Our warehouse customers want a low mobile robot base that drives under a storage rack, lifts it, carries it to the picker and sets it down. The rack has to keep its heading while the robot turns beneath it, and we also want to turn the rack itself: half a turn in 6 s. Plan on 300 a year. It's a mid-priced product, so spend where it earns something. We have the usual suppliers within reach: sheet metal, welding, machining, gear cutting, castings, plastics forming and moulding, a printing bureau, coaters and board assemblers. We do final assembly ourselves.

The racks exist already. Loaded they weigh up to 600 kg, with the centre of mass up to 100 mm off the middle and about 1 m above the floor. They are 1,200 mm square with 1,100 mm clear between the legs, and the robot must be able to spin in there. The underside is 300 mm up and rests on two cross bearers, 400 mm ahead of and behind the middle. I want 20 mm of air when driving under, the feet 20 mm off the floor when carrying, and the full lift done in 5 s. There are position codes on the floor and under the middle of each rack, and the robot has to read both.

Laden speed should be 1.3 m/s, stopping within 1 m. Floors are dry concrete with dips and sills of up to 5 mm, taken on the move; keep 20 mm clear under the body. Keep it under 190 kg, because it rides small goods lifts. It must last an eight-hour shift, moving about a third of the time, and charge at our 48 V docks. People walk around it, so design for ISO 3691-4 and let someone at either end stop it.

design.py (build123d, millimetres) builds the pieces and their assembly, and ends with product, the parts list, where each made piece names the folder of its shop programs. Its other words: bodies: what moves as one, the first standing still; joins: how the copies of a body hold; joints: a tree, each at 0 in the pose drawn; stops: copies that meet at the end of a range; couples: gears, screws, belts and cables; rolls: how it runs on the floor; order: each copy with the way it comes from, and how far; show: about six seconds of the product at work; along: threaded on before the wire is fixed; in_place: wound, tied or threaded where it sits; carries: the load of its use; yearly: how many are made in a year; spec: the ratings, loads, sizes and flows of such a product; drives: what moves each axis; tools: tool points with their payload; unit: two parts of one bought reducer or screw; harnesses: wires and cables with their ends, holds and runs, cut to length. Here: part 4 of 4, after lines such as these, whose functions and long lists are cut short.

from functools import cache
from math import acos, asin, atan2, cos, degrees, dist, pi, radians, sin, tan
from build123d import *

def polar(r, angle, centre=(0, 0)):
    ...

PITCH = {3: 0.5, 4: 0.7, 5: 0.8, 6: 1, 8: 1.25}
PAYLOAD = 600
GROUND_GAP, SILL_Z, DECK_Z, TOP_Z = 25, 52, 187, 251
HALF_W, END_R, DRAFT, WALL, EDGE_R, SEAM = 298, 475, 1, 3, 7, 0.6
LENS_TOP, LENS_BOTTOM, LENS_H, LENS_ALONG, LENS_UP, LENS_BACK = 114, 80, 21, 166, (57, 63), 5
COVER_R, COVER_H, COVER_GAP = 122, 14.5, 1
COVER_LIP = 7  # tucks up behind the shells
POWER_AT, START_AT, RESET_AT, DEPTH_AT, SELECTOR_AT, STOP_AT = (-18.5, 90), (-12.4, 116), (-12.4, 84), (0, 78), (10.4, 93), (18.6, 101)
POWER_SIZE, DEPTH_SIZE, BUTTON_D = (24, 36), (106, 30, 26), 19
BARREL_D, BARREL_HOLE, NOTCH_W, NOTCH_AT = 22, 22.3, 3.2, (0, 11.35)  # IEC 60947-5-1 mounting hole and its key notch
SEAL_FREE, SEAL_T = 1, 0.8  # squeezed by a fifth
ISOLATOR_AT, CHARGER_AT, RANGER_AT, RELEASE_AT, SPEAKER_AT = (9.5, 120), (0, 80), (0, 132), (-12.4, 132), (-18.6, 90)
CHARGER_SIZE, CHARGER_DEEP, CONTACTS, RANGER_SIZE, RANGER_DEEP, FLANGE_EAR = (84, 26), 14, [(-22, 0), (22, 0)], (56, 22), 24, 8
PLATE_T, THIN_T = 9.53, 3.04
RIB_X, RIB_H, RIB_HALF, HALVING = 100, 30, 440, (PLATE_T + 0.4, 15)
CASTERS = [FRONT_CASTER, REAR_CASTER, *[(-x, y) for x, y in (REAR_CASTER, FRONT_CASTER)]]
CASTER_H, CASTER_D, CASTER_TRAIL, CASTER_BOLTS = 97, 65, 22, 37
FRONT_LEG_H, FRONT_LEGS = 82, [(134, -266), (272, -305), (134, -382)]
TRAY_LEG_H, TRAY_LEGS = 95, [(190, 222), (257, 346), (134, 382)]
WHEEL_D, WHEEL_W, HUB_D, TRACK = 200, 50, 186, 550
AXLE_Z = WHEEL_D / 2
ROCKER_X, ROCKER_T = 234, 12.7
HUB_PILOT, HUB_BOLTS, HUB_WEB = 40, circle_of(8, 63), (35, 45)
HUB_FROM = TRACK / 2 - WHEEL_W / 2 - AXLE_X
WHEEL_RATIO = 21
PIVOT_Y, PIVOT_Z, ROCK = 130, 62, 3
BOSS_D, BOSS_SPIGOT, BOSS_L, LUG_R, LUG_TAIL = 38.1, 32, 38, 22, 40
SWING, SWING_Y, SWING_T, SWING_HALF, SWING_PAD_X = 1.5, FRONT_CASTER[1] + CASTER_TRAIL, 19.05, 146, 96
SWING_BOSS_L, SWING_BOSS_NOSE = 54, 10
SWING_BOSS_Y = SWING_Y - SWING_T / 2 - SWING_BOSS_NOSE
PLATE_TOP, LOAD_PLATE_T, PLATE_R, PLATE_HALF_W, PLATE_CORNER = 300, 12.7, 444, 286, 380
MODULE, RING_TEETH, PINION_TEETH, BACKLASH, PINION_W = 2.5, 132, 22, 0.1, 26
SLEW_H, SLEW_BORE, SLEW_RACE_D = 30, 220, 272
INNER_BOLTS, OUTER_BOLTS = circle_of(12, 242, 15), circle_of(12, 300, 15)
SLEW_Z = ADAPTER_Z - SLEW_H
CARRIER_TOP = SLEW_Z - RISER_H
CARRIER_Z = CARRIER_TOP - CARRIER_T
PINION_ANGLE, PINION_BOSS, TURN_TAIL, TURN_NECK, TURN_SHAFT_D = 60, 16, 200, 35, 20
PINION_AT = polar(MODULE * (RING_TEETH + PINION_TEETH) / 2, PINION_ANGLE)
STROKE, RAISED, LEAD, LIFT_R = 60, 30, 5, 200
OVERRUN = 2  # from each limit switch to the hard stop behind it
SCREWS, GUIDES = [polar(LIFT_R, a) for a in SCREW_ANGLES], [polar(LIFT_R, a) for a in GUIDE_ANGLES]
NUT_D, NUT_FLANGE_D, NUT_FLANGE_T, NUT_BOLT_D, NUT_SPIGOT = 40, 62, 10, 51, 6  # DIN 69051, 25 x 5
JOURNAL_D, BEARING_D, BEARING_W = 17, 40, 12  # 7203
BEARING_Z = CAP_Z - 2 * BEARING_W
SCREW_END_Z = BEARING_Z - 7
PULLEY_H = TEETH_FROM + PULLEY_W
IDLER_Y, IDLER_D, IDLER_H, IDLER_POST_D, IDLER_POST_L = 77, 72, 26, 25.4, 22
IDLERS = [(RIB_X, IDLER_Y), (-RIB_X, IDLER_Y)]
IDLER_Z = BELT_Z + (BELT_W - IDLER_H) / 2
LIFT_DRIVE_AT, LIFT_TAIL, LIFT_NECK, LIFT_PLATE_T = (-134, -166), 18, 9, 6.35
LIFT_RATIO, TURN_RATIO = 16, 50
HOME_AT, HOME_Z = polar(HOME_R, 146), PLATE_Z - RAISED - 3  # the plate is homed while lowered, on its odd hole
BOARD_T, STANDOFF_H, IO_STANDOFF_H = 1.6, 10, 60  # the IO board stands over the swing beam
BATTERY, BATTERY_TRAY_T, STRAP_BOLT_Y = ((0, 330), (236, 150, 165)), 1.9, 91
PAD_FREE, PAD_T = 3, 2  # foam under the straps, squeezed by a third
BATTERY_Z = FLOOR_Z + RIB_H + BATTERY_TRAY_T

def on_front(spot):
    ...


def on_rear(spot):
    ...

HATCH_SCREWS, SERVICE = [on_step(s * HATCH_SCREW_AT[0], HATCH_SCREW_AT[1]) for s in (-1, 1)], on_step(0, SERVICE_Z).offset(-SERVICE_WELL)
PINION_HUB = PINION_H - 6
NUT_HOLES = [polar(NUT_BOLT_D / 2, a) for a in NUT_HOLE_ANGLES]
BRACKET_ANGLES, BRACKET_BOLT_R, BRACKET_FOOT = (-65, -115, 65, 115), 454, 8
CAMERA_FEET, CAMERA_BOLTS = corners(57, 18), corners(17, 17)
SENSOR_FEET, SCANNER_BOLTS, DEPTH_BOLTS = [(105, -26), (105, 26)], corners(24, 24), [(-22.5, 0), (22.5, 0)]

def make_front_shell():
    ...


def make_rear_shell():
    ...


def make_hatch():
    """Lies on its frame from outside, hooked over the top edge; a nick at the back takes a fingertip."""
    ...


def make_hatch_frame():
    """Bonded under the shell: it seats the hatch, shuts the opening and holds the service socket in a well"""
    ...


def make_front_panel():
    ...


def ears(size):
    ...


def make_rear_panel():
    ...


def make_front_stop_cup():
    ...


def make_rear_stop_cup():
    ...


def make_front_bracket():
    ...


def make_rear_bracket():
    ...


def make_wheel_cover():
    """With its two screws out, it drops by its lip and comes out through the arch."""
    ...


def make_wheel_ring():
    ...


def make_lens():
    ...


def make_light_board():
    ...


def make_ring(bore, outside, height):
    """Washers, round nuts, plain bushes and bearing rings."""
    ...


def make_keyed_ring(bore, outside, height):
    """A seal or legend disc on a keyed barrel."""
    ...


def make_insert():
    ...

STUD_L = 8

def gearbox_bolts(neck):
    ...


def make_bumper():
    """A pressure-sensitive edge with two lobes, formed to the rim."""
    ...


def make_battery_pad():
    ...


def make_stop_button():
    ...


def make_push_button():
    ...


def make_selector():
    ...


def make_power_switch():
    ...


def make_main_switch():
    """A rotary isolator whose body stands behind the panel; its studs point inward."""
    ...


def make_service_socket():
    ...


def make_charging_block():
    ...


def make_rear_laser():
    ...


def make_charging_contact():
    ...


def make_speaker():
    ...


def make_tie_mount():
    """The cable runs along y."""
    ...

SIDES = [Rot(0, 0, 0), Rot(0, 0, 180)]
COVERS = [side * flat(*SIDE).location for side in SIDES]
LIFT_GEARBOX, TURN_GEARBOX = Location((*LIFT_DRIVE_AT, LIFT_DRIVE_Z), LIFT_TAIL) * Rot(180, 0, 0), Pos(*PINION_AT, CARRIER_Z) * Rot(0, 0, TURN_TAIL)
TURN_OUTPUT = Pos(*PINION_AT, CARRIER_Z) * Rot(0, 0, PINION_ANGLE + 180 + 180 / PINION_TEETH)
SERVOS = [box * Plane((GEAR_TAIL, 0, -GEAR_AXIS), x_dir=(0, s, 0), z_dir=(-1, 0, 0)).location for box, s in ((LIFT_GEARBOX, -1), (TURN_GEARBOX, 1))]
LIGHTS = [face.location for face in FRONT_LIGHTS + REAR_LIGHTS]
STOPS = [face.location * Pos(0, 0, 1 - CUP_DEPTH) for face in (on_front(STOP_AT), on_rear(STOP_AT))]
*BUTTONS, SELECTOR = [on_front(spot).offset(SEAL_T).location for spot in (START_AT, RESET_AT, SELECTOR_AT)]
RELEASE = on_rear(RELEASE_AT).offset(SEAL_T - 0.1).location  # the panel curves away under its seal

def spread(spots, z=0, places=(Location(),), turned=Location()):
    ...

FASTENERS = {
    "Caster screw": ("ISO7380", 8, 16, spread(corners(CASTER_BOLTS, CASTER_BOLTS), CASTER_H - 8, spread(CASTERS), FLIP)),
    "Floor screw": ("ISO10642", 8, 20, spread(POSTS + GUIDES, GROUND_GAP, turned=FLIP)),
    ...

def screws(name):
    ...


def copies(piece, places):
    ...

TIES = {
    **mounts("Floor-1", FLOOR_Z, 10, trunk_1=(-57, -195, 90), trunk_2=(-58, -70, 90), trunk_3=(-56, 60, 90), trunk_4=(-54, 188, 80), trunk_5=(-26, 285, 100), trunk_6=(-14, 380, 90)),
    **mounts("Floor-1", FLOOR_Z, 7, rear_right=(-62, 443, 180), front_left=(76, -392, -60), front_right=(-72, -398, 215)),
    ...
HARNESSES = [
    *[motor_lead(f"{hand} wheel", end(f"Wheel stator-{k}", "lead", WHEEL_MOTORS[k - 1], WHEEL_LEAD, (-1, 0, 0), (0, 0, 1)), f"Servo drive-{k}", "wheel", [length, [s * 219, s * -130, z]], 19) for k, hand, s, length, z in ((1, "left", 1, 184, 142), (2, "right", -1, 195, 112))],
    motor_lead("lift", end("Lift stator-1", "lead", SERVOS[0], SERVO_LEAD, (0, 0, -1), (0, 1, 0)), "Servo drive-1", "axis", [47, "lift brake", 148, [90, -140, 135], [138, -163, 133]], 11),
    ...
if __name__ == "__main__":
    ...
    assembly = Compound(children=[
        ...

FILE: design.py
        *copies(make_battery_pad(), spread([(s * RIB_X, BATTERY[0][1]) for s in (1, -1)], BATTERY_Z + BATTERY[1][2] + PAD_T - PAD_FREE)),  # Battery pad
        Location() * make_front_panel(),  # Front panel-1
        Location() * make_rear_panel(),  # Rear panel-1
        *copies(make_front_bracket(), [Rot(0, 0, a) for a in BRACKET_ANGLES[:2]]),  # Front bracket
        *copies(make_rear_bracket(), [Rot(0, 0, a) for a in BRACKET_ANGLES[2:]]),  # Rear bracket
        on_front(STOP_AT).location * make_front_stop_cup(),  # Front stop cup-1
        on_rear(STOP_AT).location * make_rear_stop_cup(),  # Rear stop cup-1
        *copies(make_stop_button(), STOPS),  # Stop button
        *copies(make_keyed_ring(BARREL_HOLE, 56, 1), spread([(0, 0)], -1, STOPS)),  # Stop legend
        *copies(make_push_button(), BUTTONS),  # Push button
        RELEASE * make_push_button(),  # Release button-1
        *copies(make_ring(BUTTON_D, 25, 4), [*spread([(0, 0)], -SEAL_T - WALL - 4.17, BUTTONS), on_rear(RELEASE_AT).offset(-THIN_T - 4.17).location]),  # Button nut
        *copies(make_ring(BUTTON_D, 23.5, SEAL_FREE), spread([(0, 0)], -SEAL_T, [*BUTTONS, RELEASE])),  # Button seal
        SELECTOR * Location((0, 0, -SEAL_T)) * make_keyed_ring(BARREL_D, 36, SEAL_FREE),  # Selector seal-1
        SELECTOR * make_selector(),  # Selector-1
        SELECTOR * Location((0, 0, 1)) * make_ring(21, 27, 1.5),  # Selector bezel-1

        on_front(POWER_AT).location * make_power_switch(),  # Power switch-1
        on_rear(ISOLATOR_AT).location * make_main_switch(),  # Main switch-1
        *copies(make_ring(BARREL_D, 29, 4), [*spread([(0, 0)], -WALL - 5, STOPS), on_front(SELECTOR_AT).location * Pos(0, 0, -WALL - 4.23), on_rear(ISOLATOR_AT).location, SERVICE.offset(-WALL - 4).location]),  # Panel nut
        on_rear(CHARGER_AT).location * make_charging_block(),  # Charging block-1
        on_rear(CHARGER_AT).location * Location(CONTACTS[0]) * make_charging_contact(),  # Plus contact-1
        on_rear(CHARGER_AT).location * Location(CONTACTS[1]) * make_charging_contact(),  # Minus contact-1
        on_rear(RANGER_AT).location * make_rear_laser(),  # Rear laser-1
        on_rear(SPEAKER_AT).location * make_speaker(),  # Speaker-1
        *copies(make_bumper(), SIDES),  # Bumper
        *copies(make_wheel_cover(), COVERS),  # Wheel cover
        *copies(make_wheel_ring(), spread([(0, AXLE_Z - GROUND_GAP)], COVER_H, COVERS)),  # Wheel ring
        Location() * make_front_shell(),  # Front shell-1
        Location() * make_rear_shell(),  # Rear shell-1
        Location() * make_hatch(),  # Hatch-1
        Location() * make_hatch_frame(),  # Hatch frame-1
        *copies(make_insert(), [face.offset(-WALL).location for face in HATCH_SCREWS]),  # Hatch insert
        SERVICE.location * make_service_socket(),  # Service socket-1
        *copies(make_lens(), LIGHTS),  # Lens
        *copies(make_light_board(), [light * Location((0, 0, -WALL - LENS_BACK - BOARD_T), angle) for light, angle in zip(LIGHTS, (180, 0, 0, 180))]),  # Light board
        *copies(make_tie_mount(), [place for _, place, _ in TIES.values()]),  # Tie mount
        *screws("Caster screw"),  # Caster screw
        *screws("Floor screw"),  # Floor screw
        *screws("Top plate screw"),  # Top plate screw
        *screws("Pin screw"),  # Pin screw
        *screws("Guard screw"),  # Guard screw
        *screws("Hub drive screw"),  # Hub drive screw
        *screws("Wheel screw"),  # Wheel screw
        *screws("Bearing cap screw"),  # Bearing cap screw
        *screws("Housing screw"),  # Housing screw
        *screws("Idler screw"),  # Idler screw
        *screws("Pillar screw"),  # Pillar screw
        *screws("Lift gearbox screw"),  # Lift gearbox screw
        *screws("Shaft end screw"),  # Shaft end screw
        *screws("Carrier screw"),  # Carrier screw
        *screws("Flange screw"),  # Flange screw
        *screws("Turn gearbox screw"),  # Turn gearbox screw
        *screws("Guide cap screw"),  # Guide cap screw
        *screws("Inner race screw"),  # Inner race screw
        *screws("Skirt screw"),  # Skirt screw
        *screws("Adapter screw"),  # Adapter screw
        *screws("Plate screw"),  # Plate screw
        *screws("Cone screw"),  # Cone screw
        *screws("Foot screw"),  # Foot screw
        *screws("Floor camera screw"),  # Floor camera screw
        *screws("Rack camera screw"),  # Rack camera screw
        *screws("Sensor screw"),  # Sensor screw
        *screws("Tray screw"),  # Tray screw
        *screws("Unit screw"),  # Unit screw
        *screws("Board screw"),  # Board screw
        *screws("Strap screw"),  # Strap screw
        *screws("Bracket screw"),  # Bracket screw
        *screws("Rear panel screw"),  # Rear panel screw
        *screws("Bumper screw"),  # Bumper screw
        *screws("Wheel cover screw"),  # Wheel cover screw
        *screws("Shell screw"),  # Shell screw
        *screws("Hatch screw"),  # Hatch screw
    ])


def run(name, first, last=None):
    """The copies first to last of a piece, or its first so many."""
    return [f"{name}-{k}" for k in (range(first, last + 1) if last else range(1, first + 1))]


def share(name, count, k):
    """The k-th lot of so many copies."""
    return run(name, count * (k - 1) + 1, count * k)


def every(name):
    return run(name, len(FASTENERS[name][3]))


def nth(k, *names):
    return [f"{name}-{k}" for name in names]


def made(material, finish, *names, **words):
    return {name: {"folder": name.lower().replace(" ", "_"), "material": material, "finish": finish, **words} for name in names}


def unit(bought, **parts):
    """The pieces of one bought unit: name -> (finish, grams, threads)."""
    return {name.replace("_", " "): {"bought": bought, "finish": finish, "grams": grams, **({"threads": threads[0]} if threads else {})} for name, (finish, grams, *threads) in parts.items()}


def thread(d, z0, z1, spots=((0, 0),), male=False, pitch=None):
    return [{"male": male, "d": d, "pitch": pitch or PITCH[d], "from": [x, y, z0], "to": [x, y, z1]} for x, y in spots]


def hinge(name, on, at, axis=(0, 0, 1), **words):
    return {"name": name, "type": "hinge", "on": on, "moves": name, "at": list(at), "axis": list(axis), **words}


def put(names, way=(0, 0, 1), travel=300, **words):
    return {"put": [names] if isinstance(names, str) else names, "from": list(way), "travel": travel, **words}


def axis_of(place):
    return Plane(place).z_dir


def fasten(name, first=1, last=None):
    """Steps that drive screws, each along its own axis."""
    _, _, length, places = FASTENERS[name]
    ways = {}
    for k in range(first, (last or len(places)) + 1):
        ways.setdefault(tuple(round(v, 6) + 0 for v in axis_of(places[k - 1])), []).append(f"{name}-{k}")
    return [put(names, way, length + 3) for way, names in ways.items()]


def aside(name, first, *steps, way=(0, 0, 1), travel=300):
    """A group that is built on the bench and then put in."""
    return [{"group": name, "steps": [{"put": first}, *steps]}, put("@" + name, way, travel)]


DOWN = (0, 0, -1)
HANDS = [(1, "left", 1), (2, "right", -1)]
CROSS_MEMBERS = ["Cross rib-1", "Pivot beam-1"]
HUB_DRIVE = ["Hub gearbox", "Wheel stator", "Wheel brake", "Wheel encoder", "Hub flange", "Wheel rotor"]
LIFT_UNIT, TURN_UNIT = ([f"{axis} {part}-1" for part in ("gearbox", "stator", "brake", "encoder", "shaft", "rotor")] for axis in ("Lift", "Turn"))
BRIGHT_SCREWS = ("Bumper screw", "Wheel cover screw", "Hatch screw")
SERVO_NM, SERVO_RPM = 1.27, 3000
LIFT_NEWTONS_PER_NM = LIFT_RATIO * 2000 * pi / LEAD * 0.75


def caster_steps(k):
    return [put(nth(k, "Caster plate", "Caster fork", "Caster wheels"), DOWN, 110), *fasten("Caster screw", 4 * k - 3, 4 * k)]


def rocker_steps(k, hand, s):
    out, inward = (s, 0, 0), (-s, 0, 0)
    return [*aside(f"{hand} drive", [f"Rocker-{k}"], put(f"Pivot boss-{k}", out), put(f"Caster pad-{k}", inward), put(f"Pivot bush-{2 * k - 1}", inward), put(f"Pivot bush-{2 * k}", out),
                   *caster_steps(k + 1), put(nth(k, *HUB_DRIVE), out), *fasten("Hub drive screw", 8 * k - 7, 8 * k),
                   *aside(f"{hand} tyre", [f"Wheel hub-{k}"], put(f"Tyre-{k}", out), way=out), *fasten("Wheel screw", 8 * k - 7, 8 * k)),
            put(f"Pivot pin-{k}", out, 90), *fasten("Pin screw", k, k)]


def swing_steps():
    ahead, behind = (0, -1, 0), (0, 1, 0)
    return [*aside("swing beam", ["Swing beam-1"], put("Swing boss-1", behind), put(run("Swing pad", 2)), put("Pivot bush-5", ahead), put("Pivot bush-6", behind), *caster_steps(1), *caster_steps(4)),
            put("Swing pin-1", ahead, 90), *fasten("Pin screw", 3)]


def guard_steps(k):
    return [put(f"Wheel guard-{k}", DOWN), *fasten("Guard screw", 2 * k - 1, 2 * k)]


def screw_steps(k):
    bearings = [put(nth(n, "Bearing outer ring", "Bearing inner ring")) for n in (2 * k - 1, 2 * k)]
    return aside(f"screw unit {k}", nth(k, "Ball screw", "Ball nut"), put(f"Key-{k}", (1, 0, 0), 40), put(f"Screw pulley-{k}", DOWN),
                 *aside(f"support {k}", [f"Bearing housing-{k}"], *bearings, put(f"Bearing cap-{k}"), *fasten("Bearing cap screw", 4 * k - 3, 4 * k), way=DOWN), put(f"Locknut-{k}", DOWN, 40))


def lift_drive_steps():
    """The drive comes down inside the slack belt, and is drawn back until its flange lies under it."""
    group, _ = aside("lift drive", LIFT_UNIT, put("Lift plate-1", DOWN), *fasten("Lift gearbox screw"), put("Key-4", Plane(LIFT_GEARBOX).x_dir, 20),
                     put("Drive pulley-1", DOWN), put("Shaft end washer-1", DOWN), *fasten("Shaft end screw", 1, 1))
    return [group, {"put": ["@lift drive"], "path": [[*polar(6, LIFT_TAIL), 0], [0, 0, 300]]}]


def through_panel(face, outside, inside=()):
    """Pieces that go into a panel from its front, and then those that come from behind."""
    return [put(names, face.z_dir, 70) for names in outside] + [put(names, -face.z_dir, 70) for names in inside]


def mount_steps(*owners):
    return [put(f"Tie mount-{k}", axis_of(place), 20) for k, (on, place, _) in enumerate(TIES.values(), 1) if on in owners]


def cover_steps(k, hand, s):
    """A cover goes into the arch low, and is pushed up behind the shells."""
    group, _ = aside(f"{hand} cover", [f"Wheel cover-{k}"], put(f"Wheel ring-{k}", (s, 0, 0), 30))
    return [group, {"put": [f"@{hand} cover"], "path": [list(Plane(COVERS[k - 1]).y_dir * -COVER_LIP), [s * 60, 0, 0]]}]


def light_steps(*ks):
    return [put(f"{name}-{k}", -axis_of(LIGHTS[k - 1]), 30) for k in ks for name in ("Lens", "Light board")]


product = {
    "name": "Rotary-lift mobile robot base, 600 kg",
    "yearly": 300,
    "pieces": {
        **made("mild steel S235", "black paint", "Floor", "Long rib", "Cross rib", "Pivot beam", "Pivot lug", "Idler post", "Stop stay", "Rim", "Cover tab"),
        **made("structural steel S355", "black paint", "Adapter"),
        **made("structural steel S355", "zinc steel", "Swing beam", "Swing pad", "Bearing cap"),
        **made("mild steel S235", "zinc steel", "Rocker", "Caster pad", "Pivot boss", "Swing boss", "Lift plate", "Sensor bracket", "Limit bracket", "Camera bridge", "Battery tray", "Battery strap", "Wheel guard"),
        **made("free-cutting steel 11SMnPb30", "blackened steel", "Bearing housing", "Pillar", "Guide cap", "Limit flag"),
        **made("steel C45", "steel", "Pivot pin", "Swing pin", "Guide post"),
        **made("alloy steel 42CrMo4", "blackened steel", "Pinion"),
        **made("cast iron", "black paint", "Wheel hub"),
        **made("TPU", "black rubber", "Tyre"),  # polyurethane of 93 Shore A
        **made("aluminium 6061-T6", "aluminium", "Post", "Screw pulley", "Drive pulley", "Guide sleeve", "Carrier", "Riser"),
        **made("aluminium 6061-T6", "aluminium", "Top plate", threads=thread(8, PLATE_T, 0, [(-HOME_AT[0], -HOME_AT[1])], pitch=1)),
        **made("aluminium 6061-T6", "#343436 paint", "Load plate"),
        **made("aluminium 5052-H32", "aluminium", "Drive tray", "Power tray", "Computer tray", "Nameplate"),
        **made("aluminium 5052-H32", "black paint", "Skirt", "Rear panel"),
        **made("aluminium 3003-H14", "#3c3c3e paint", "Camera cone"),
        **made("ABS", "#c4c6c8 plastic", "Front shell", "Rear shell", "Wheel cover"),
        **made("ABS", "#222224 plastic", "Front panel"),
        **made("PA12", "#c4c6c8 plastic", "Hatch"),
        **made("PA12", "black plastic", "Hatch frame", "Front stop cup", "Rear stop cup", "Front bracket", "Rear bracket"),
        **made("acrylic", "#d2482a plastic", "Wheel ring"),
        **made("acrylic", "white plastic", "Lens"),
        **made("acrylic", "#18181a plastic", "Camera window"),  # infrared filter grade
        **made("FR4", "green plastic", "IO board", "Fuse board", "Light board"),
        **{name: {"bought": f"{standard} M{m}x{length}", "finish": "zinc steel" if name in BRIGHT_SCREWS else "blackened steel"} for name, (standard, m, length, _) in FASTENERS.items()},
        "Switch nut": {"bought": "ISO4035 M8x1"},
        "Hatch insert": {"bought": "INSERT M3x4"},
        **unit("twin-wheel swivel castor 65 mm, polyurethane, 300 kg", Caster_plate=("zinc steel", 600), Caster_fork=("zinc steel", 600), Caster_wheels=("#8a2a20 plastic", 450)),
        **unit("AGV hub drive: 48 V 750 W servo motor with brake, encoder and planetary gearbox 21:1, 500 kg on its output bearing", Hub_gearbox=("steel", 2100), Wheel_stator=("black paint", 2300), Wheel_rotor=("steel", 800),
               Hub_flange=("steel", 950, thread(8, HUB_FROM + HUB_WEB[0], HUB_FROM + HUB_WEB[0] - 13, HUB_BOLTS)), Wheel_brake=("dark grey paint", 650), Wheel_encoder=("black plastic", 80)),
        **unit("48 V 400 W servo motor with brake, multi-turn encoder and right-angle planetary gearbox 16:1", Lift_gearbox=("aluminium", 1350, thread(5, 0, -12, gearbox_bolts(LIFT_NECK))), Lift_stator=("black paint", 900), Lift_rotor=("steel", 400),
               Lift_shaft=("steel", 300, thread(5, LIFT_NECK + PULLEY_H - 0.5, LIFT_NECK + PULLEY_H - 13)), Lift_brake=("dark grey paint", 400), Lift_encoder=("black plastic", 80)),
        **unit("48 V 400 W servo motor with brake, encoder and long-neck right-angle planetary gearbox 50:1", Turn_gearbox=("aluminium", 1650, thread(5, 0, -12, gearbox_bolts(TURN_NECK))), Turn_stator=("black paint", 900), Turn_rotor=("steel", 400),
               Turn_shaft=("steel", 500, thread(5, TURN_NECK + PINION_HUB - 0.5, TURN_NECK + PINION_HUB - 13)), Turn_brake=("dark grey paint", 400), Turn_encoder=("black plastic", 80)),
        **unit("rolled ball screw 25 x 5 with flanged nut tapped M6, wipers and machined end", Ball_screw=("steel", 620, thread(JOURNAL_D, BEARING_Z + 2, SCREW_END_Z, male=True, pitch=1)), Ball_nut=("steel", 380, thread(6, 0, -NUT_FLANGE_T, NUT_HOLES))),
        **unit("sealed angular-contact ball bearing 7203, 17 x 40 x 12", Bearing_outer_ring=("steel", 42), Bearing_inner_ring=("steel", 23)),
        **unit("sealed four-point slewing ring bearing 335 x 220 x 30, 132 teeth of module 2.5", Slewing_inner_race=("steel", 3500), Slewing_gear=("steel", 5200, thread(8, SLEW_H, SLEW_H - 16, OUTER_BOLTS))),
        **unit("flanged idler pulley 72 x 21 with two ball bearings", Idler_roller=("aluminium", 250), Idler_sleeve=("steel", 60)),
        **unit("slotted nut KM3, M17x1", Locknut=("blackened steel", 13, thread(JOURNAL_D, 0, -5, pitch=1))),  # set with thread locker
        **unit("parallel key DIN 6885 A 5x5x16", Key=("steel", 3)),
        **unit("parallel key DIN 6885 A 6x6x32", Pinion_key=("steel", 9)),
        **unit("hardened washer 8.4 x 16 x 2", Pillar_washer=("zinc steel", 2)),
        **unit("shaft end washer 5.3 x 28 x 1.5", Shaft_end_washer=("zinc steel", 7)),
        "Guide bush": {"bought": "oil-filled bush 25 x 32 x 50", "material": "sintered bronze", "finish": "bronze", "grams": 105},
        "Belt": {"bought": "endless toothed belt HTD 1584-8M-20, glass cord", "material": "rubber CR", "finish": "black rubber", "grams": 180},
        "Pivot bush": {"bought": "oil-filled flanged bush 20 x 24 x 20", "material": "sintered bronze", "finish": "bronze", "grams": 21},
        "Buffer": {"bought": "rubber buffer 20 x 8 with M6 stud", "material": "rubber NR", "finish": "black rubber", "grams": 9, "threads": thread(6, 0, -STUD_L, male=True)},
        "Battery pad": {"bought": "self-adhesive foam strip 25 x 3", "material": "EPDM foam", "finish": "black rubber", "grams": 2},
        **{name: {"bought": f"flat panel seal {d} mm", "material": "rubber NBR", "finish": "black rubber", "grams": 0.3} for name, d in (("Button seal", BUTTON_D), ("Selector seal", BARREL_D))},
        "Bumper": {"bought": "pre-formed safety edge 25 x 15, EPDM, 8k2 end resistor, plug, self-adhesive", "material": "rubber EPDM", "finish": "black rubber", "grams": 380},
        **unit("inductive proximity switch M8x1, 4 mm on all metals, 24 V PNP", Proximity_switch=("chrome", 15, thread(8, 0, -30, male=True, pitch=1))),
        **unit("LiFePO4 battery 48 V 24 Ah with BMS protection, thermistors, 40 A fuse, switched and fused charge port, and CAN", Battery=("#2a4a78 paint", 14000)),
        **unit("dual servo drive 48 V, 2 x 25 A (70 A peak), with soft start, STO, brake outputs, 24 V release input for the wheel brake, encoder and limit outputs, and CAN", Servo_drive=("dark grey paint", 480)),
        **unit("braking resistor 10 ohm 50 W, aluminium clad", Braking_resistor=("aluminium", 60)),
        **unit("fanless navigation computer 24 V 20 W with inertial sensor and CAN", Computer=("aluminium", 620)),
        **unit("USB Wi-Fi radio 5 V 2 W with internal aerials", Radio=("white plastic", 50)),
        **unit("two-channel safety controller with speed monitor for two encoders, 24 V 3 W", Safety_controller=("yellow plastic", 230)),
        **unit("DC contactor 48 V 80 A, coil 24 V 4 W with suppressor", Contactor=("black plastic", 300)),
        **unit("DC converter 48 V to 24 V, 120 W", Converter=("aluminium", 180)),
        **unit("safety laser scanner 270 degrees, four switched field sets, 24 V 4 W", Scanner=("black plastic", 350, thread(4, 0, 8, SCANNER_BOLTS))),
        **unit("USB depth camera 5 V 3 W", Depth_camera=("aluminium", 100, thread(4, -DEPTH_SIZE[2], 8 - DEPTH_SIZE[2], DEPTH_BOLTS)), Depth_camera_glass=("black plastic", 6)),
        **unit("USB floor code camera with infrared ring light, 5 V 3 W", Floor_camera=("black paint", 170, thread(3, 0, -7, CAMERA_BOLTS))),
        **unit("USB rack code camera with infrared ring light, 5 V 3 W", Rack_camera=("black paint", 200)),
        **unit("laser obstacle sensor 24 V 2 W, CAN and switching output", Rear_laser=("#301014 plastic", 50, thread(4, -WALL - 1, -WALL - 10, ears(RANGER_SIZE)))),
        **unit("docking contact block, two poles, 60 V 30 A", Charging_block=("black plastic", 70, thread(4, -WALL - 2.5, -WALL - 10, ears(CHARGER_SIZE))), Plus_contact=("copper", 10), Minus_contact=("copper", 10)),
        **unit("speaker 38 mm, 8 ohm 1 W, with adhesive gasket", Speaker=("black plastic", 25)),
        **unit("emergency stop switch 22 mm, two NC contacts, 24 V 2 A", Stop_button=("#e0202c plastic", 45, thread(BARREL_D, 0, -14, male=True, pitch=1))),
        **unit("stop legend disc 56 mm", Stop_legend=("#d8c030 plastic", 3)),
        **unit("push button switch 19 mm, 24 V 2 A", Push_button=("#b8ccc8 plastic", 22, thread(BUTTON_D, 0, -14, male=True, pitch=1))),
        **unit("latching push button switch 19 mm, 24 V 2 A", Release_button=("black plastic", 22, thread(BUTTON_D, 0, -14, male=True, pitch=1))),
        **unit("RJ45 panel socket 22 mm with lead", Service_socket=("black plastic", 20, thread(BARREL_D, 0, -14, male=True, pitch=1))),
        **unit("three-position selector switch 22 mm, 24 V 2 A", Selector=("black plastic", 28, thread(BARREL_D, 0, -14, male=True, pitch=1)), Selector_bezel=("chrome", 2)),
        **unit("snap-in rocker switch 24 x 36, 60 V 2 A", Power_switch=("black plastic", 20)),
        **unit("battery isolator switch 60 V 100 A", Main_switch=("#c0281e plastic", 90, thread(BARREL_D, 4, -WALL, male=True, pitch=1))),
        **unit("knurled ring M22x1", Panel_nut=("black plastic", 2, thread(BARREL_D, 0, 4, pitch=1))),
        **unit("knurled ring M19x1", Button_nut=("chrome", 5, thread(BUTTON_D, 0, 4, pitch=1))),
        **unit("self-adhesive cable tie mount 19 x 19", Tie_mount=("white plastic", 1)),
        **unit("hexagon standoff M3 x 10, male-female", Standoff=("brass", 2, thread(3, 0, -5, male=True) + thread(3, STANDOFF_H, STANDOFF_H - 6))),
        **unit("hexagon standoff M3 x 60, male-female", Long_standoff=("zinc steel", 12, thread(3, 0, -5, male=True) + thread(3, IO_STANDOFF_H, IO_STANDOFF_H - 6))),
        **unit("hexagon standoff M5 x 82, male-female", Front_tray_standoff=("zinc steel", 35, thread(5, 0, -STUD_L, male=True) + thread(5, FRONT_LEG_H, FRONT_LEG_H - 10))),
        **unit("hexagon standoff M5 x 95, male-female", Tray_standoff=("zinc steel", 41, thread(5, 0, -STUD_L, male=True) + thread(5, TRAY_LEG_H, TRAY_LEG_H - 10))),
    },
    "bodies": {
        "chassis": ["Floor-1"],
        **{f"{hand} rocker": [*nth(k, "Rocker", "Caster pad", "Pivot boss", *HUB_DRIVE[:4]), *share("Pivot bush", 2, k), *share("Hub drive screw", 8, k), f"Caster plate-{k + 1}", *share("Caster screw", 4, k + 1)] for k, hand, _ in HANDS},
        "swing beam": [*nth(1, "Swing beam", "Swing boss"), *run("Swing pad", 2), *share("Pivot bush", 2, 3), *[name for k in (1, 4) for name in (f"Caster plate-{k}", *share("Caster screw", 4, k))]],
        **{f"{hand} wheel": nth(k, "Hub flange", "Wheel hub", "Tyre") + share("Wheel screw", 8, k) for k, hand, _ in HANDS},
        **{f"{hand} rotor": [f"Wheel rotor-{k}"] for k, hand, _ in HANDS},
        **{f"caster swivel {k}": [f"Caster fork-{k}"] for k in (1, 2, 3, 4)},
        **{f"caster wheel {k}": [f"Caster wheels-{k}"] for k in (1, 2, 3, 4)},
        "carrier": [*nth(1, "Carrier", "Skirt", "Riser", "Slewing inner race", "Limit flag"), *TURN_UNIT[:4], *run("Ball nut", 3), *run("Guide sleeve", 3), *run("Guide bush", 3),
                    *every("Carrier screw"), *every("Flange screw"), *every("Turn gearbox screw"), *every("Inner race screw"), *every("Skirt screw")],
        **{f"screw {k}": nth(k, "Ball screw", "Screw pulley", "Key", "Locknut") + share("Bearing inner ring", 2, k) for k in (1, 2, 3)},
        **{f"idler {k}": [f"Idler roller-{k}"] for k in (1, 2)},
        "lift pulley": ["Lift shaft-1", "Drive pulley-1", "Key-4", "Shaft end washer-1", "Shaft end screw-1"],
        "lift rotor": ["Lift rotor-1"],
        "turntable": [*nth(1, "Slewing gear", "Adapter", "Load plate", "Nameplate", "Camera cone", "Camera window"), *every("Adapter screw"), *every("Plate screw"), *every("Cone screw")],
        "pinion": ["Turn shaft-1", "Pinion-1", "Pinion key-1", "Shaft end washer-2", "Shaft end screw-2"],
        "turn rotor": ["Turn rotor-1"],
    },
    "joins": [
        # MAG fillet welds
        *[[name, "Floor-1", "weld"] for name in run("Long rib", 2) + CROSS_MEMBERS + run("Pivot lug", 6) + run("Stop stay", 2) + run("Cover tab", 4) + run("Rim", 2)],
        *[[name, f"Long rib-{k}", "weld"] for k in (1, 2) for name in (*CROSS_MEMBERS, f"Idler post-{k}")],
        *[[name, "Pivot beam-1", "weld"] for name in run("Pivot lug", 3, 4)],
        *[[*nth(k, *pair), "weld"] for k in (1, 2) for pair in (("Caster pad", "Rocker"), ("Pivot boss", "Rocker"))],
        *[[name, "Swing beam-1", "weld"] for name in ("Swing boss-1", *run("Swing pad", 2))],
        *[[*nth(k, "Tyre", "Wheel hub"), "overmould"] for k in (1, 2)],
        *[[*nth(k, "Guide bush", "Guide sleeve"), "press"] for k in (1, 2, 3)],
        *[[name, boss, "press"] for k, boss in enumerate((*run("Pivot boss", 2), "Swing boss-1"), 1) for name in share("Pivot bush", 2, k)],
        *[[name, "Hatch frame-1", "press"] for name in run("Hatch insert", 2)],
        # Methacrylate adhesive
        *[[name, f"{end} panel-1", "glue"] for end in ("Front", "Rear") for name in (f"{end} stop cup-1", *run(f"{end} bracket", 2))],
        *[[f"Lens-{k}", "Front shell-1" if k < 3 else "Rear shell-1", "glue"] for k in (1, 2, 3, 4)],
        ["Hatch frame-1", "Front shell-1", "glue"],
        # Acrylic tape
        *[[*nth(k, "Light board", "Lens"), "glue"] for k in (1, 2, 3, 4)],
        *[[*nth(k, *pair), "glue"] for k in (1, 2) for pair in (("Wheel ring", "Wheel cover"), ("Bumper", "Rim"), ("Battery pad", "Battery strap"))],
        *[[*nth(1, *pair), "glue"] for pair in (("Nameplate", "Load plate"), ("Camera window", "Camera cone"), ("Speaker", "Rear panel"), ("Radio", "Computer"))],
        ["Camera window-2", "Floor-1", "glue"],
        *[[f"Tie mount-{k}", on, "glue"] for k, (on, _, _) in enumerate(TIES.values(), 1)],
        ["Power switch-1", "Front panel-1", "snap"],
    ],
    "joints": [
        # The rockers and the swing beam stand where the floor under their wheels puts them.
        *[hinge(f"{hand} suspension", "chassis", (s * (ROCKER_X + BOSS_L / 2), PIVOT_Y, PIVOT_Z), (1, 0, 0), moves=f"{hand} rocker", range=[-ROCK, ROCK], holds_by="load") for _, hand, s in HANDS],
        hinge("front suspension", "chassis", (0, SWING_BOSS_Y + SWING_BOSS_L / 2, PIVOT_Z), (0, 1, 0), moves="swing beam", range=[-SWING, SWING], holds_by="load"),
        *[hinge(f"{hand} wheel", f"{hand} rocker", (s * TRACK / 2, 0, AXLE_Z), (1, 0, 0)) for _, hand, s in HANDS],
        *[hinge(f"{hand} rotor", f"{hand} rocker", (s * ROCKER_X, 0, AXLE_Z), (1, 0, 0)) for _, hand, s in HANDS],
        {"name": "lift", "type": "slide", "on": "chassis", "moves": "carrier", "at": [0, 0, CARRIER_Z], "axis": [0, 0, 1], "range": [-RAISED - OVERRUN, STROKE - RAISED + OVERRUN]},
        hinge("turntable", "carrier", (0, 0, SLEW_Z + SLEW_H / 2)),
        hinge("pinion", "carrier", (*PINION_AT, CARRIER_TOP)),
        hinge("turn rotor", "carrier", SERVOS[1].position, axis_of(SERVOS[1])),
        *[hinge(f"screw {k}", "chassis", (*p, BEARING_Z + BEARING_W)) for k, p in enumerate(SCREWS, 1)],
        *[hinge(f"idler {k}", "chassis", (*p, IDLER_Z + IDLER_H / 2)) for k, p in enumerate(IDLERS, 1)],
        hinge("lift pulley", "chassis", LIFT_GEARBOX.position),
        hinge("lift rotor", "chassis", SERVOS[0].position, axis_of(SERVOS[0])),
        *[hinge(f"caster swivel {k}", on, (*p, CASTER_H - 12)) for k, (p, on) in enumerate(zip(CASTERS, ("swing beam", "left rocker", "right rocker", "swing beam")), 1)],
        *[hinge(f"caster wheel {k}", f"caster swivel {k}", (x, y + CASTER_TRAIL, CASTER_D / 2), (1, 0, 0)) for k, (x, y) in enumerate(CASTERS, 1)],
    ],
    "stops": [
        *[{"joint": f"{hand} suspension", "at": at, "between": [f"Rocker-{k}", buffer]} for k, hand, _ in HANDS for at, buffer in zip((ROCK, -ROCK), share("Buffer", 2, k))],
        *[{"joint": "front suspension", "at": s * SWING, "between": ["Swing beam-1", f"Long rib-{k}"]} for k, _, s in HANDS],
        {"joint": "lift", "at": -RAISED - OVERRUN, "between": ["Guide sleeve-1", "Guide post-1"]},
        {"joint": "lift", "at": STROKE - RAISED + OVERRUN, "between": ["Guide sleeve-1", "Guide cap-1"]},
    ],
    "couples": [
        # The rotors drive; here they follow the axes. One open belt links all four pulleys, and the idlers run on its back
        *[{"follows": f"{hand} rotor", "drive": f"{hand} wheel", "ratio": WHEEL_RATIO, "between": nth(k, "Wheel rotor", "Hub flange"), "unit": True} for k, hand, _ in HANDS],
        *[{"follows": f"screw {k}", "drive": "lift", "ratio": -360 / LEAD, "between": nth(k, "Ball screw", "Ball nut"), "unit": True} for k in (1, 2, 3)],
        {"follows": "lift pulley", "drive": "screw 1", "between": ["Drive pulley-1", "Screw pulley-1"], "belt": "Belt-1"},
        *[{"follows": f"idler {k}", "drive": f"screw {k + 1}", "between": [f"Idler roller-{k}", f"Screw pulley-{k + 1}"], "belt": "Belt-1", "crossed": True} for k in (1, 2)],
        {"follows": "lift rotor", "drive": "lift pulley", "ratio": LIFT_RATIO, "between": ["Lift rotor-1", "Lift shaft-1"], "unit": True},
        {"follows": "pinion", "drive": "turntable", "ratio": -RING_TEETH / PINION_TEETH, "between": ["Pinion-1", "Slewing gear-1"]},
        {"follows": "turn rotor", "drive": "pinion", "ratio": TURN_RATIO, "between": ["Turn rotor-1", "Turn shaft-1"], "unit": True},
    ],
    "rolls": {"along": [0, -1, 0], "wheels": [[f"{hand} wheel", f"Tyre-{k}"] for k, hand, _ in HANDS] + [[f"caster wheel {k}", f"Caster wheels-{k}"] for k in (1, 2, 3, 4)]},
    "drives": [
        # The drives' current limits keep each axis within what its gearbox or belt bears.
        *[{"joint": f"{hand} wheel", "by": nth(k, "Wheel stator", "Wheel rotor"), "rated": 36, "peak": 97, "speed": 6 * SERVO_RPM / WHEEL_RATIO, "brake": True} for k, hand, _ in HANDS],
        {"joint": "lift", "by": ["Lift stator-1", "Lift rotor-1"], "rated": 12000, "peak": round(SERVO_NM * LIFT_NEWTONS_PER_NM, -3), "speed": SERVO_RPM / 60 / LIFT_RATIO * LEAD, "brake": True},
        {"joint": "turntable", "by": ["Turn stator-1", "Turn rotor-1"], "rated": 150, "peak": 300, "speed": 6 * SERVO_RPM / TURN_RATIO * PINION_TEETH / RING_TEETH, "brake": True},
    ],
    "tools": [{"on": "Load plate-1", "at": [0, 0, PLATE_TOP], "payload_kg": PAYLOAD}],
    "carries": [{"on": ["Load plate-1"], "newtons": round(PAYLOAD * 9.81)}],
    "spec": {"grams": 170000, "size": [632, 978, PLATE_TOP], "volts": 48, "run_hours": 8},
    "harnesses": HARNESSES,
    "order": [
        {"put": ["Floor-1"]}, put(run("Long rib", 2)), put(CROSS_MEMBERS + run("Idler post", 2)),
        put(run("Pivot lug", 6) + run("Stop stay", 2) + run("Cover tab", 4)), put(run("Rim", 2)), *mount_steps("Floor-1"), *swing_steps(),
        put(run("Post", 8) + run("Guide post", 3)), *fasten("Floor screw"), put(run("Buffer", 4), travel=20),
        put("Camera window-2"), *aside("cameras", ["Camera bridge-1"], put("Floor camera-1", DOWN), *fasten("Floor camera screw"), put("Rack camera-1"), *fasten("Rack camera screw")), *fasten("Foot screw", 1, 4),

        *aside("scanner", ["Sensor bracket-1"], put("Scanner-1"), *fasten("Sensor screw", 1, 4), *mount_steps("Sensor bracket-1")), *fasten("Foot screw", 5, 6),
        *aside("limit switches", ["Limit bracket-1"], put(run("Proximity switch", 2), (0, -1, 0), 40), put(run("Switch nut", 2), (0, 1, 0), 40)), *fasten("Foot screw", 7),
        *[step for k in (1, 2, 3) for step in screw_steps(k)], *fasten("Housing screw"),
        put(run("Pillar", 3)), *[put(nth(k, "Idler sleeve", "Idler roller")) for k in (1, 2)], *fasten("Idler screw"), {"put": ["Belt-1"], "in_place": "threaded"},
        *lift_drive_steps(), put(run("Pillar washer", 3)), *fasten("Pillar screw"), *mount_steps("Lift brake-1"),
        *[step for hand in HANDS for step in rocker_steps(*hand)], *aside("left top plate", ["Top plate-1"], *guard_steps(1)),
        *aside("right top plate", ["Top plate-2"], *guard_steps(2), put("Proximity switch-3", DOWN, 40), put("Switch nut-3", DOWN, 40)), *fasten("Top plate screw"),
        put(run("Tray standoff", 6) + run("Front tray standoff", 6), travel=20), put(run("Drive tray", 2) + ["Power tray-1", "Computer tray-1"]), *fasten("Tray screw"),
        put(run("Servo drive", 2) + run("Braking resistor", 2) + nth(1, "Computer", "Safety controller", "Contactor", "Converter")), *fasten("Unit screw"), put("Radio-1"), *mount_steps(*run("Drive tray", 2), "Computer-1", "Contactor-1", "Servo drive-1"),
        put(run("Standoff", 4) + run("Long standoff", 4), travel=20), put(["IO board-1", "Fuse board-1"]), *fasten("Board screw"),
        put("Battery tray-1"), *mount_steps("Battery tray-1"), put("Battery-1"), *[step for k in (1, 2) for step in aside(f"strap {k}", [f"Battery strap-{k}"], put(f"Battery pad-{k}", DOWN))], *fasten("Strap screw"),
        *aside("front panel", ["Front panel-1"], put(run("Front bracket", 2), (0, 1, 0), 60), *through_panel(on_front(STOP_AT), [], ["Front stop cup-1"]), *through_panel(on_front(STOP_AT), ["Stop legend-1", "Stop button-1"], ["Panel nut-1"]),
               *through_panel(on_front(START_AT), ["Button seal-1", "Push button-1"], ["Button nut-1"]), *through_panel(on_front(RESET_AT), ["Button seal-2", "Push button-2"], ["Button nut-2"]),
               *through_panel(on_front(SELECTOR_AT), ["Selector seal-1", ["Selector-1", "Selector bezel-1"]], ["Panel nut-3"]), *through_panel(on_front(POWER_AT), ["Power switch-1"])),
        put(["Depth camera-1", "Depth camera glass-1"], (0, -1, 0), 60), *[{"put": [f"Sensor screw-{k}"], "path": [[0, 55, 0], [s * 35, 0, 0], [0, 0, 200]]} for k, s in ((5, -1), (6, 1))],
        *aside("rear panel", ["Rear panel-1"], put(run("Rear bracket", 2), (0, -1, 0), 60), *through_panel(on_rear(STOP_AT), [], ["Rear stop cup-1"]), *through_panel(on_rear(STOP_AT), ["Stop legend-2", "Stop button-2"], ["Panel nut-2"]),
               *through_panel(on_rear(ISOLATOR_AT), [], ["Main switch-1"]), *through_panel(on_rear(ISOLATOR_AT), ["Panel nut-4"]), *through_panel(on_rear(SPEAKER_AT), [], ["Speaker-1"]),
               *through_panel(on_rear(RELEASE_AT), ["Button seal-3", "Release button-1"], ["Button nut-3"]), *mount_steps("Rear panel-1"),
               *through_panel(on_rear(CHARGER_AT), [], [nth(1, "Charging block", "Plus contact", "Minus contact"), "Rear laser-1"]), *fasten("Rear panel screw")),
        *fasten("Bracket screw"), put("Bumper-1", (0, 1, 0), 340), put("Bumper-2", (0, -1, 0), 340), *fasten("Bumper screw"),
        *aside("carrier", ["Carrier-1"], *[step for k in (1, 2, 3) for step in aside(f"guide {k}", [f"Guide sleeve-{k}"], put(f"Guide bush-{k}", DOWN), way=DOWN)], put("Limit flag-1", DOWN), *fasten("Carrier screw"),
               put(TURN_UNIT, DOWN), *fasten("Turn gearbox screw"), put("Pinion key-1", Plane(TURN_OUTPUT).x_dir, 20), put("Pinion-1"), put("Shaft end washer-2"), *fasten("Shaft end screw", 2),
               put("Riser-1"), put(["Slewing inner race-1", "Slewing gear-1"]), *fasten("Inner race screw"), put("Skirt-1"), *fasten("Skirt screw")),
        *fasten("Flange screw"), put(run("Guide cap", 3)), *fasten("Guide cap screw"),
        *aside("front shell", ["Front shell-1"], *aside("hatch frame", ["Hatch frame-1"], *[put(f"Hatch insert-{k}", face.z_dir, 20) for k, face in enumerate(HATCH_SCREWS, 1)],
                                                        *through_panel(SERVICE, ["Service socket-1"], ["Panel nut-5"]), way=DOWN), *light_steps(1, 2)),
        *aside("rear shell", ["Rear shell-1"], *light_steps(3, 4)), *fasten("Shell screw"), put("Hatch-1"), *fasten("Hatch screw"),
        *[step for hand in HANDS for step in cover_steps(*hand)], *fasten("Wheel cover screw"),
        put("Adapter-1"), *fasten("Adapter screw"), put("Camera cone-1"), *fasten("Cone screw"), put("Camera window-1"), put("Load plate-1"), *fasten("Plate screw"), put("Nameplate-1"),
    ],
    "show": [
        {"move": {"lift": -RAISED}, "light": True, "seconds": 0.8},
        {"move": {"roll": 500}, "seconds": 1.4},
        {"move": {"lift": STROKE - RAISED}, "seconds": 1.4},
        {"move": {"turntable": 180}, "seconds": 2},
        {"move": {"roll": 0, "lift": 0}, "seconds": 1.4},
    ],
}
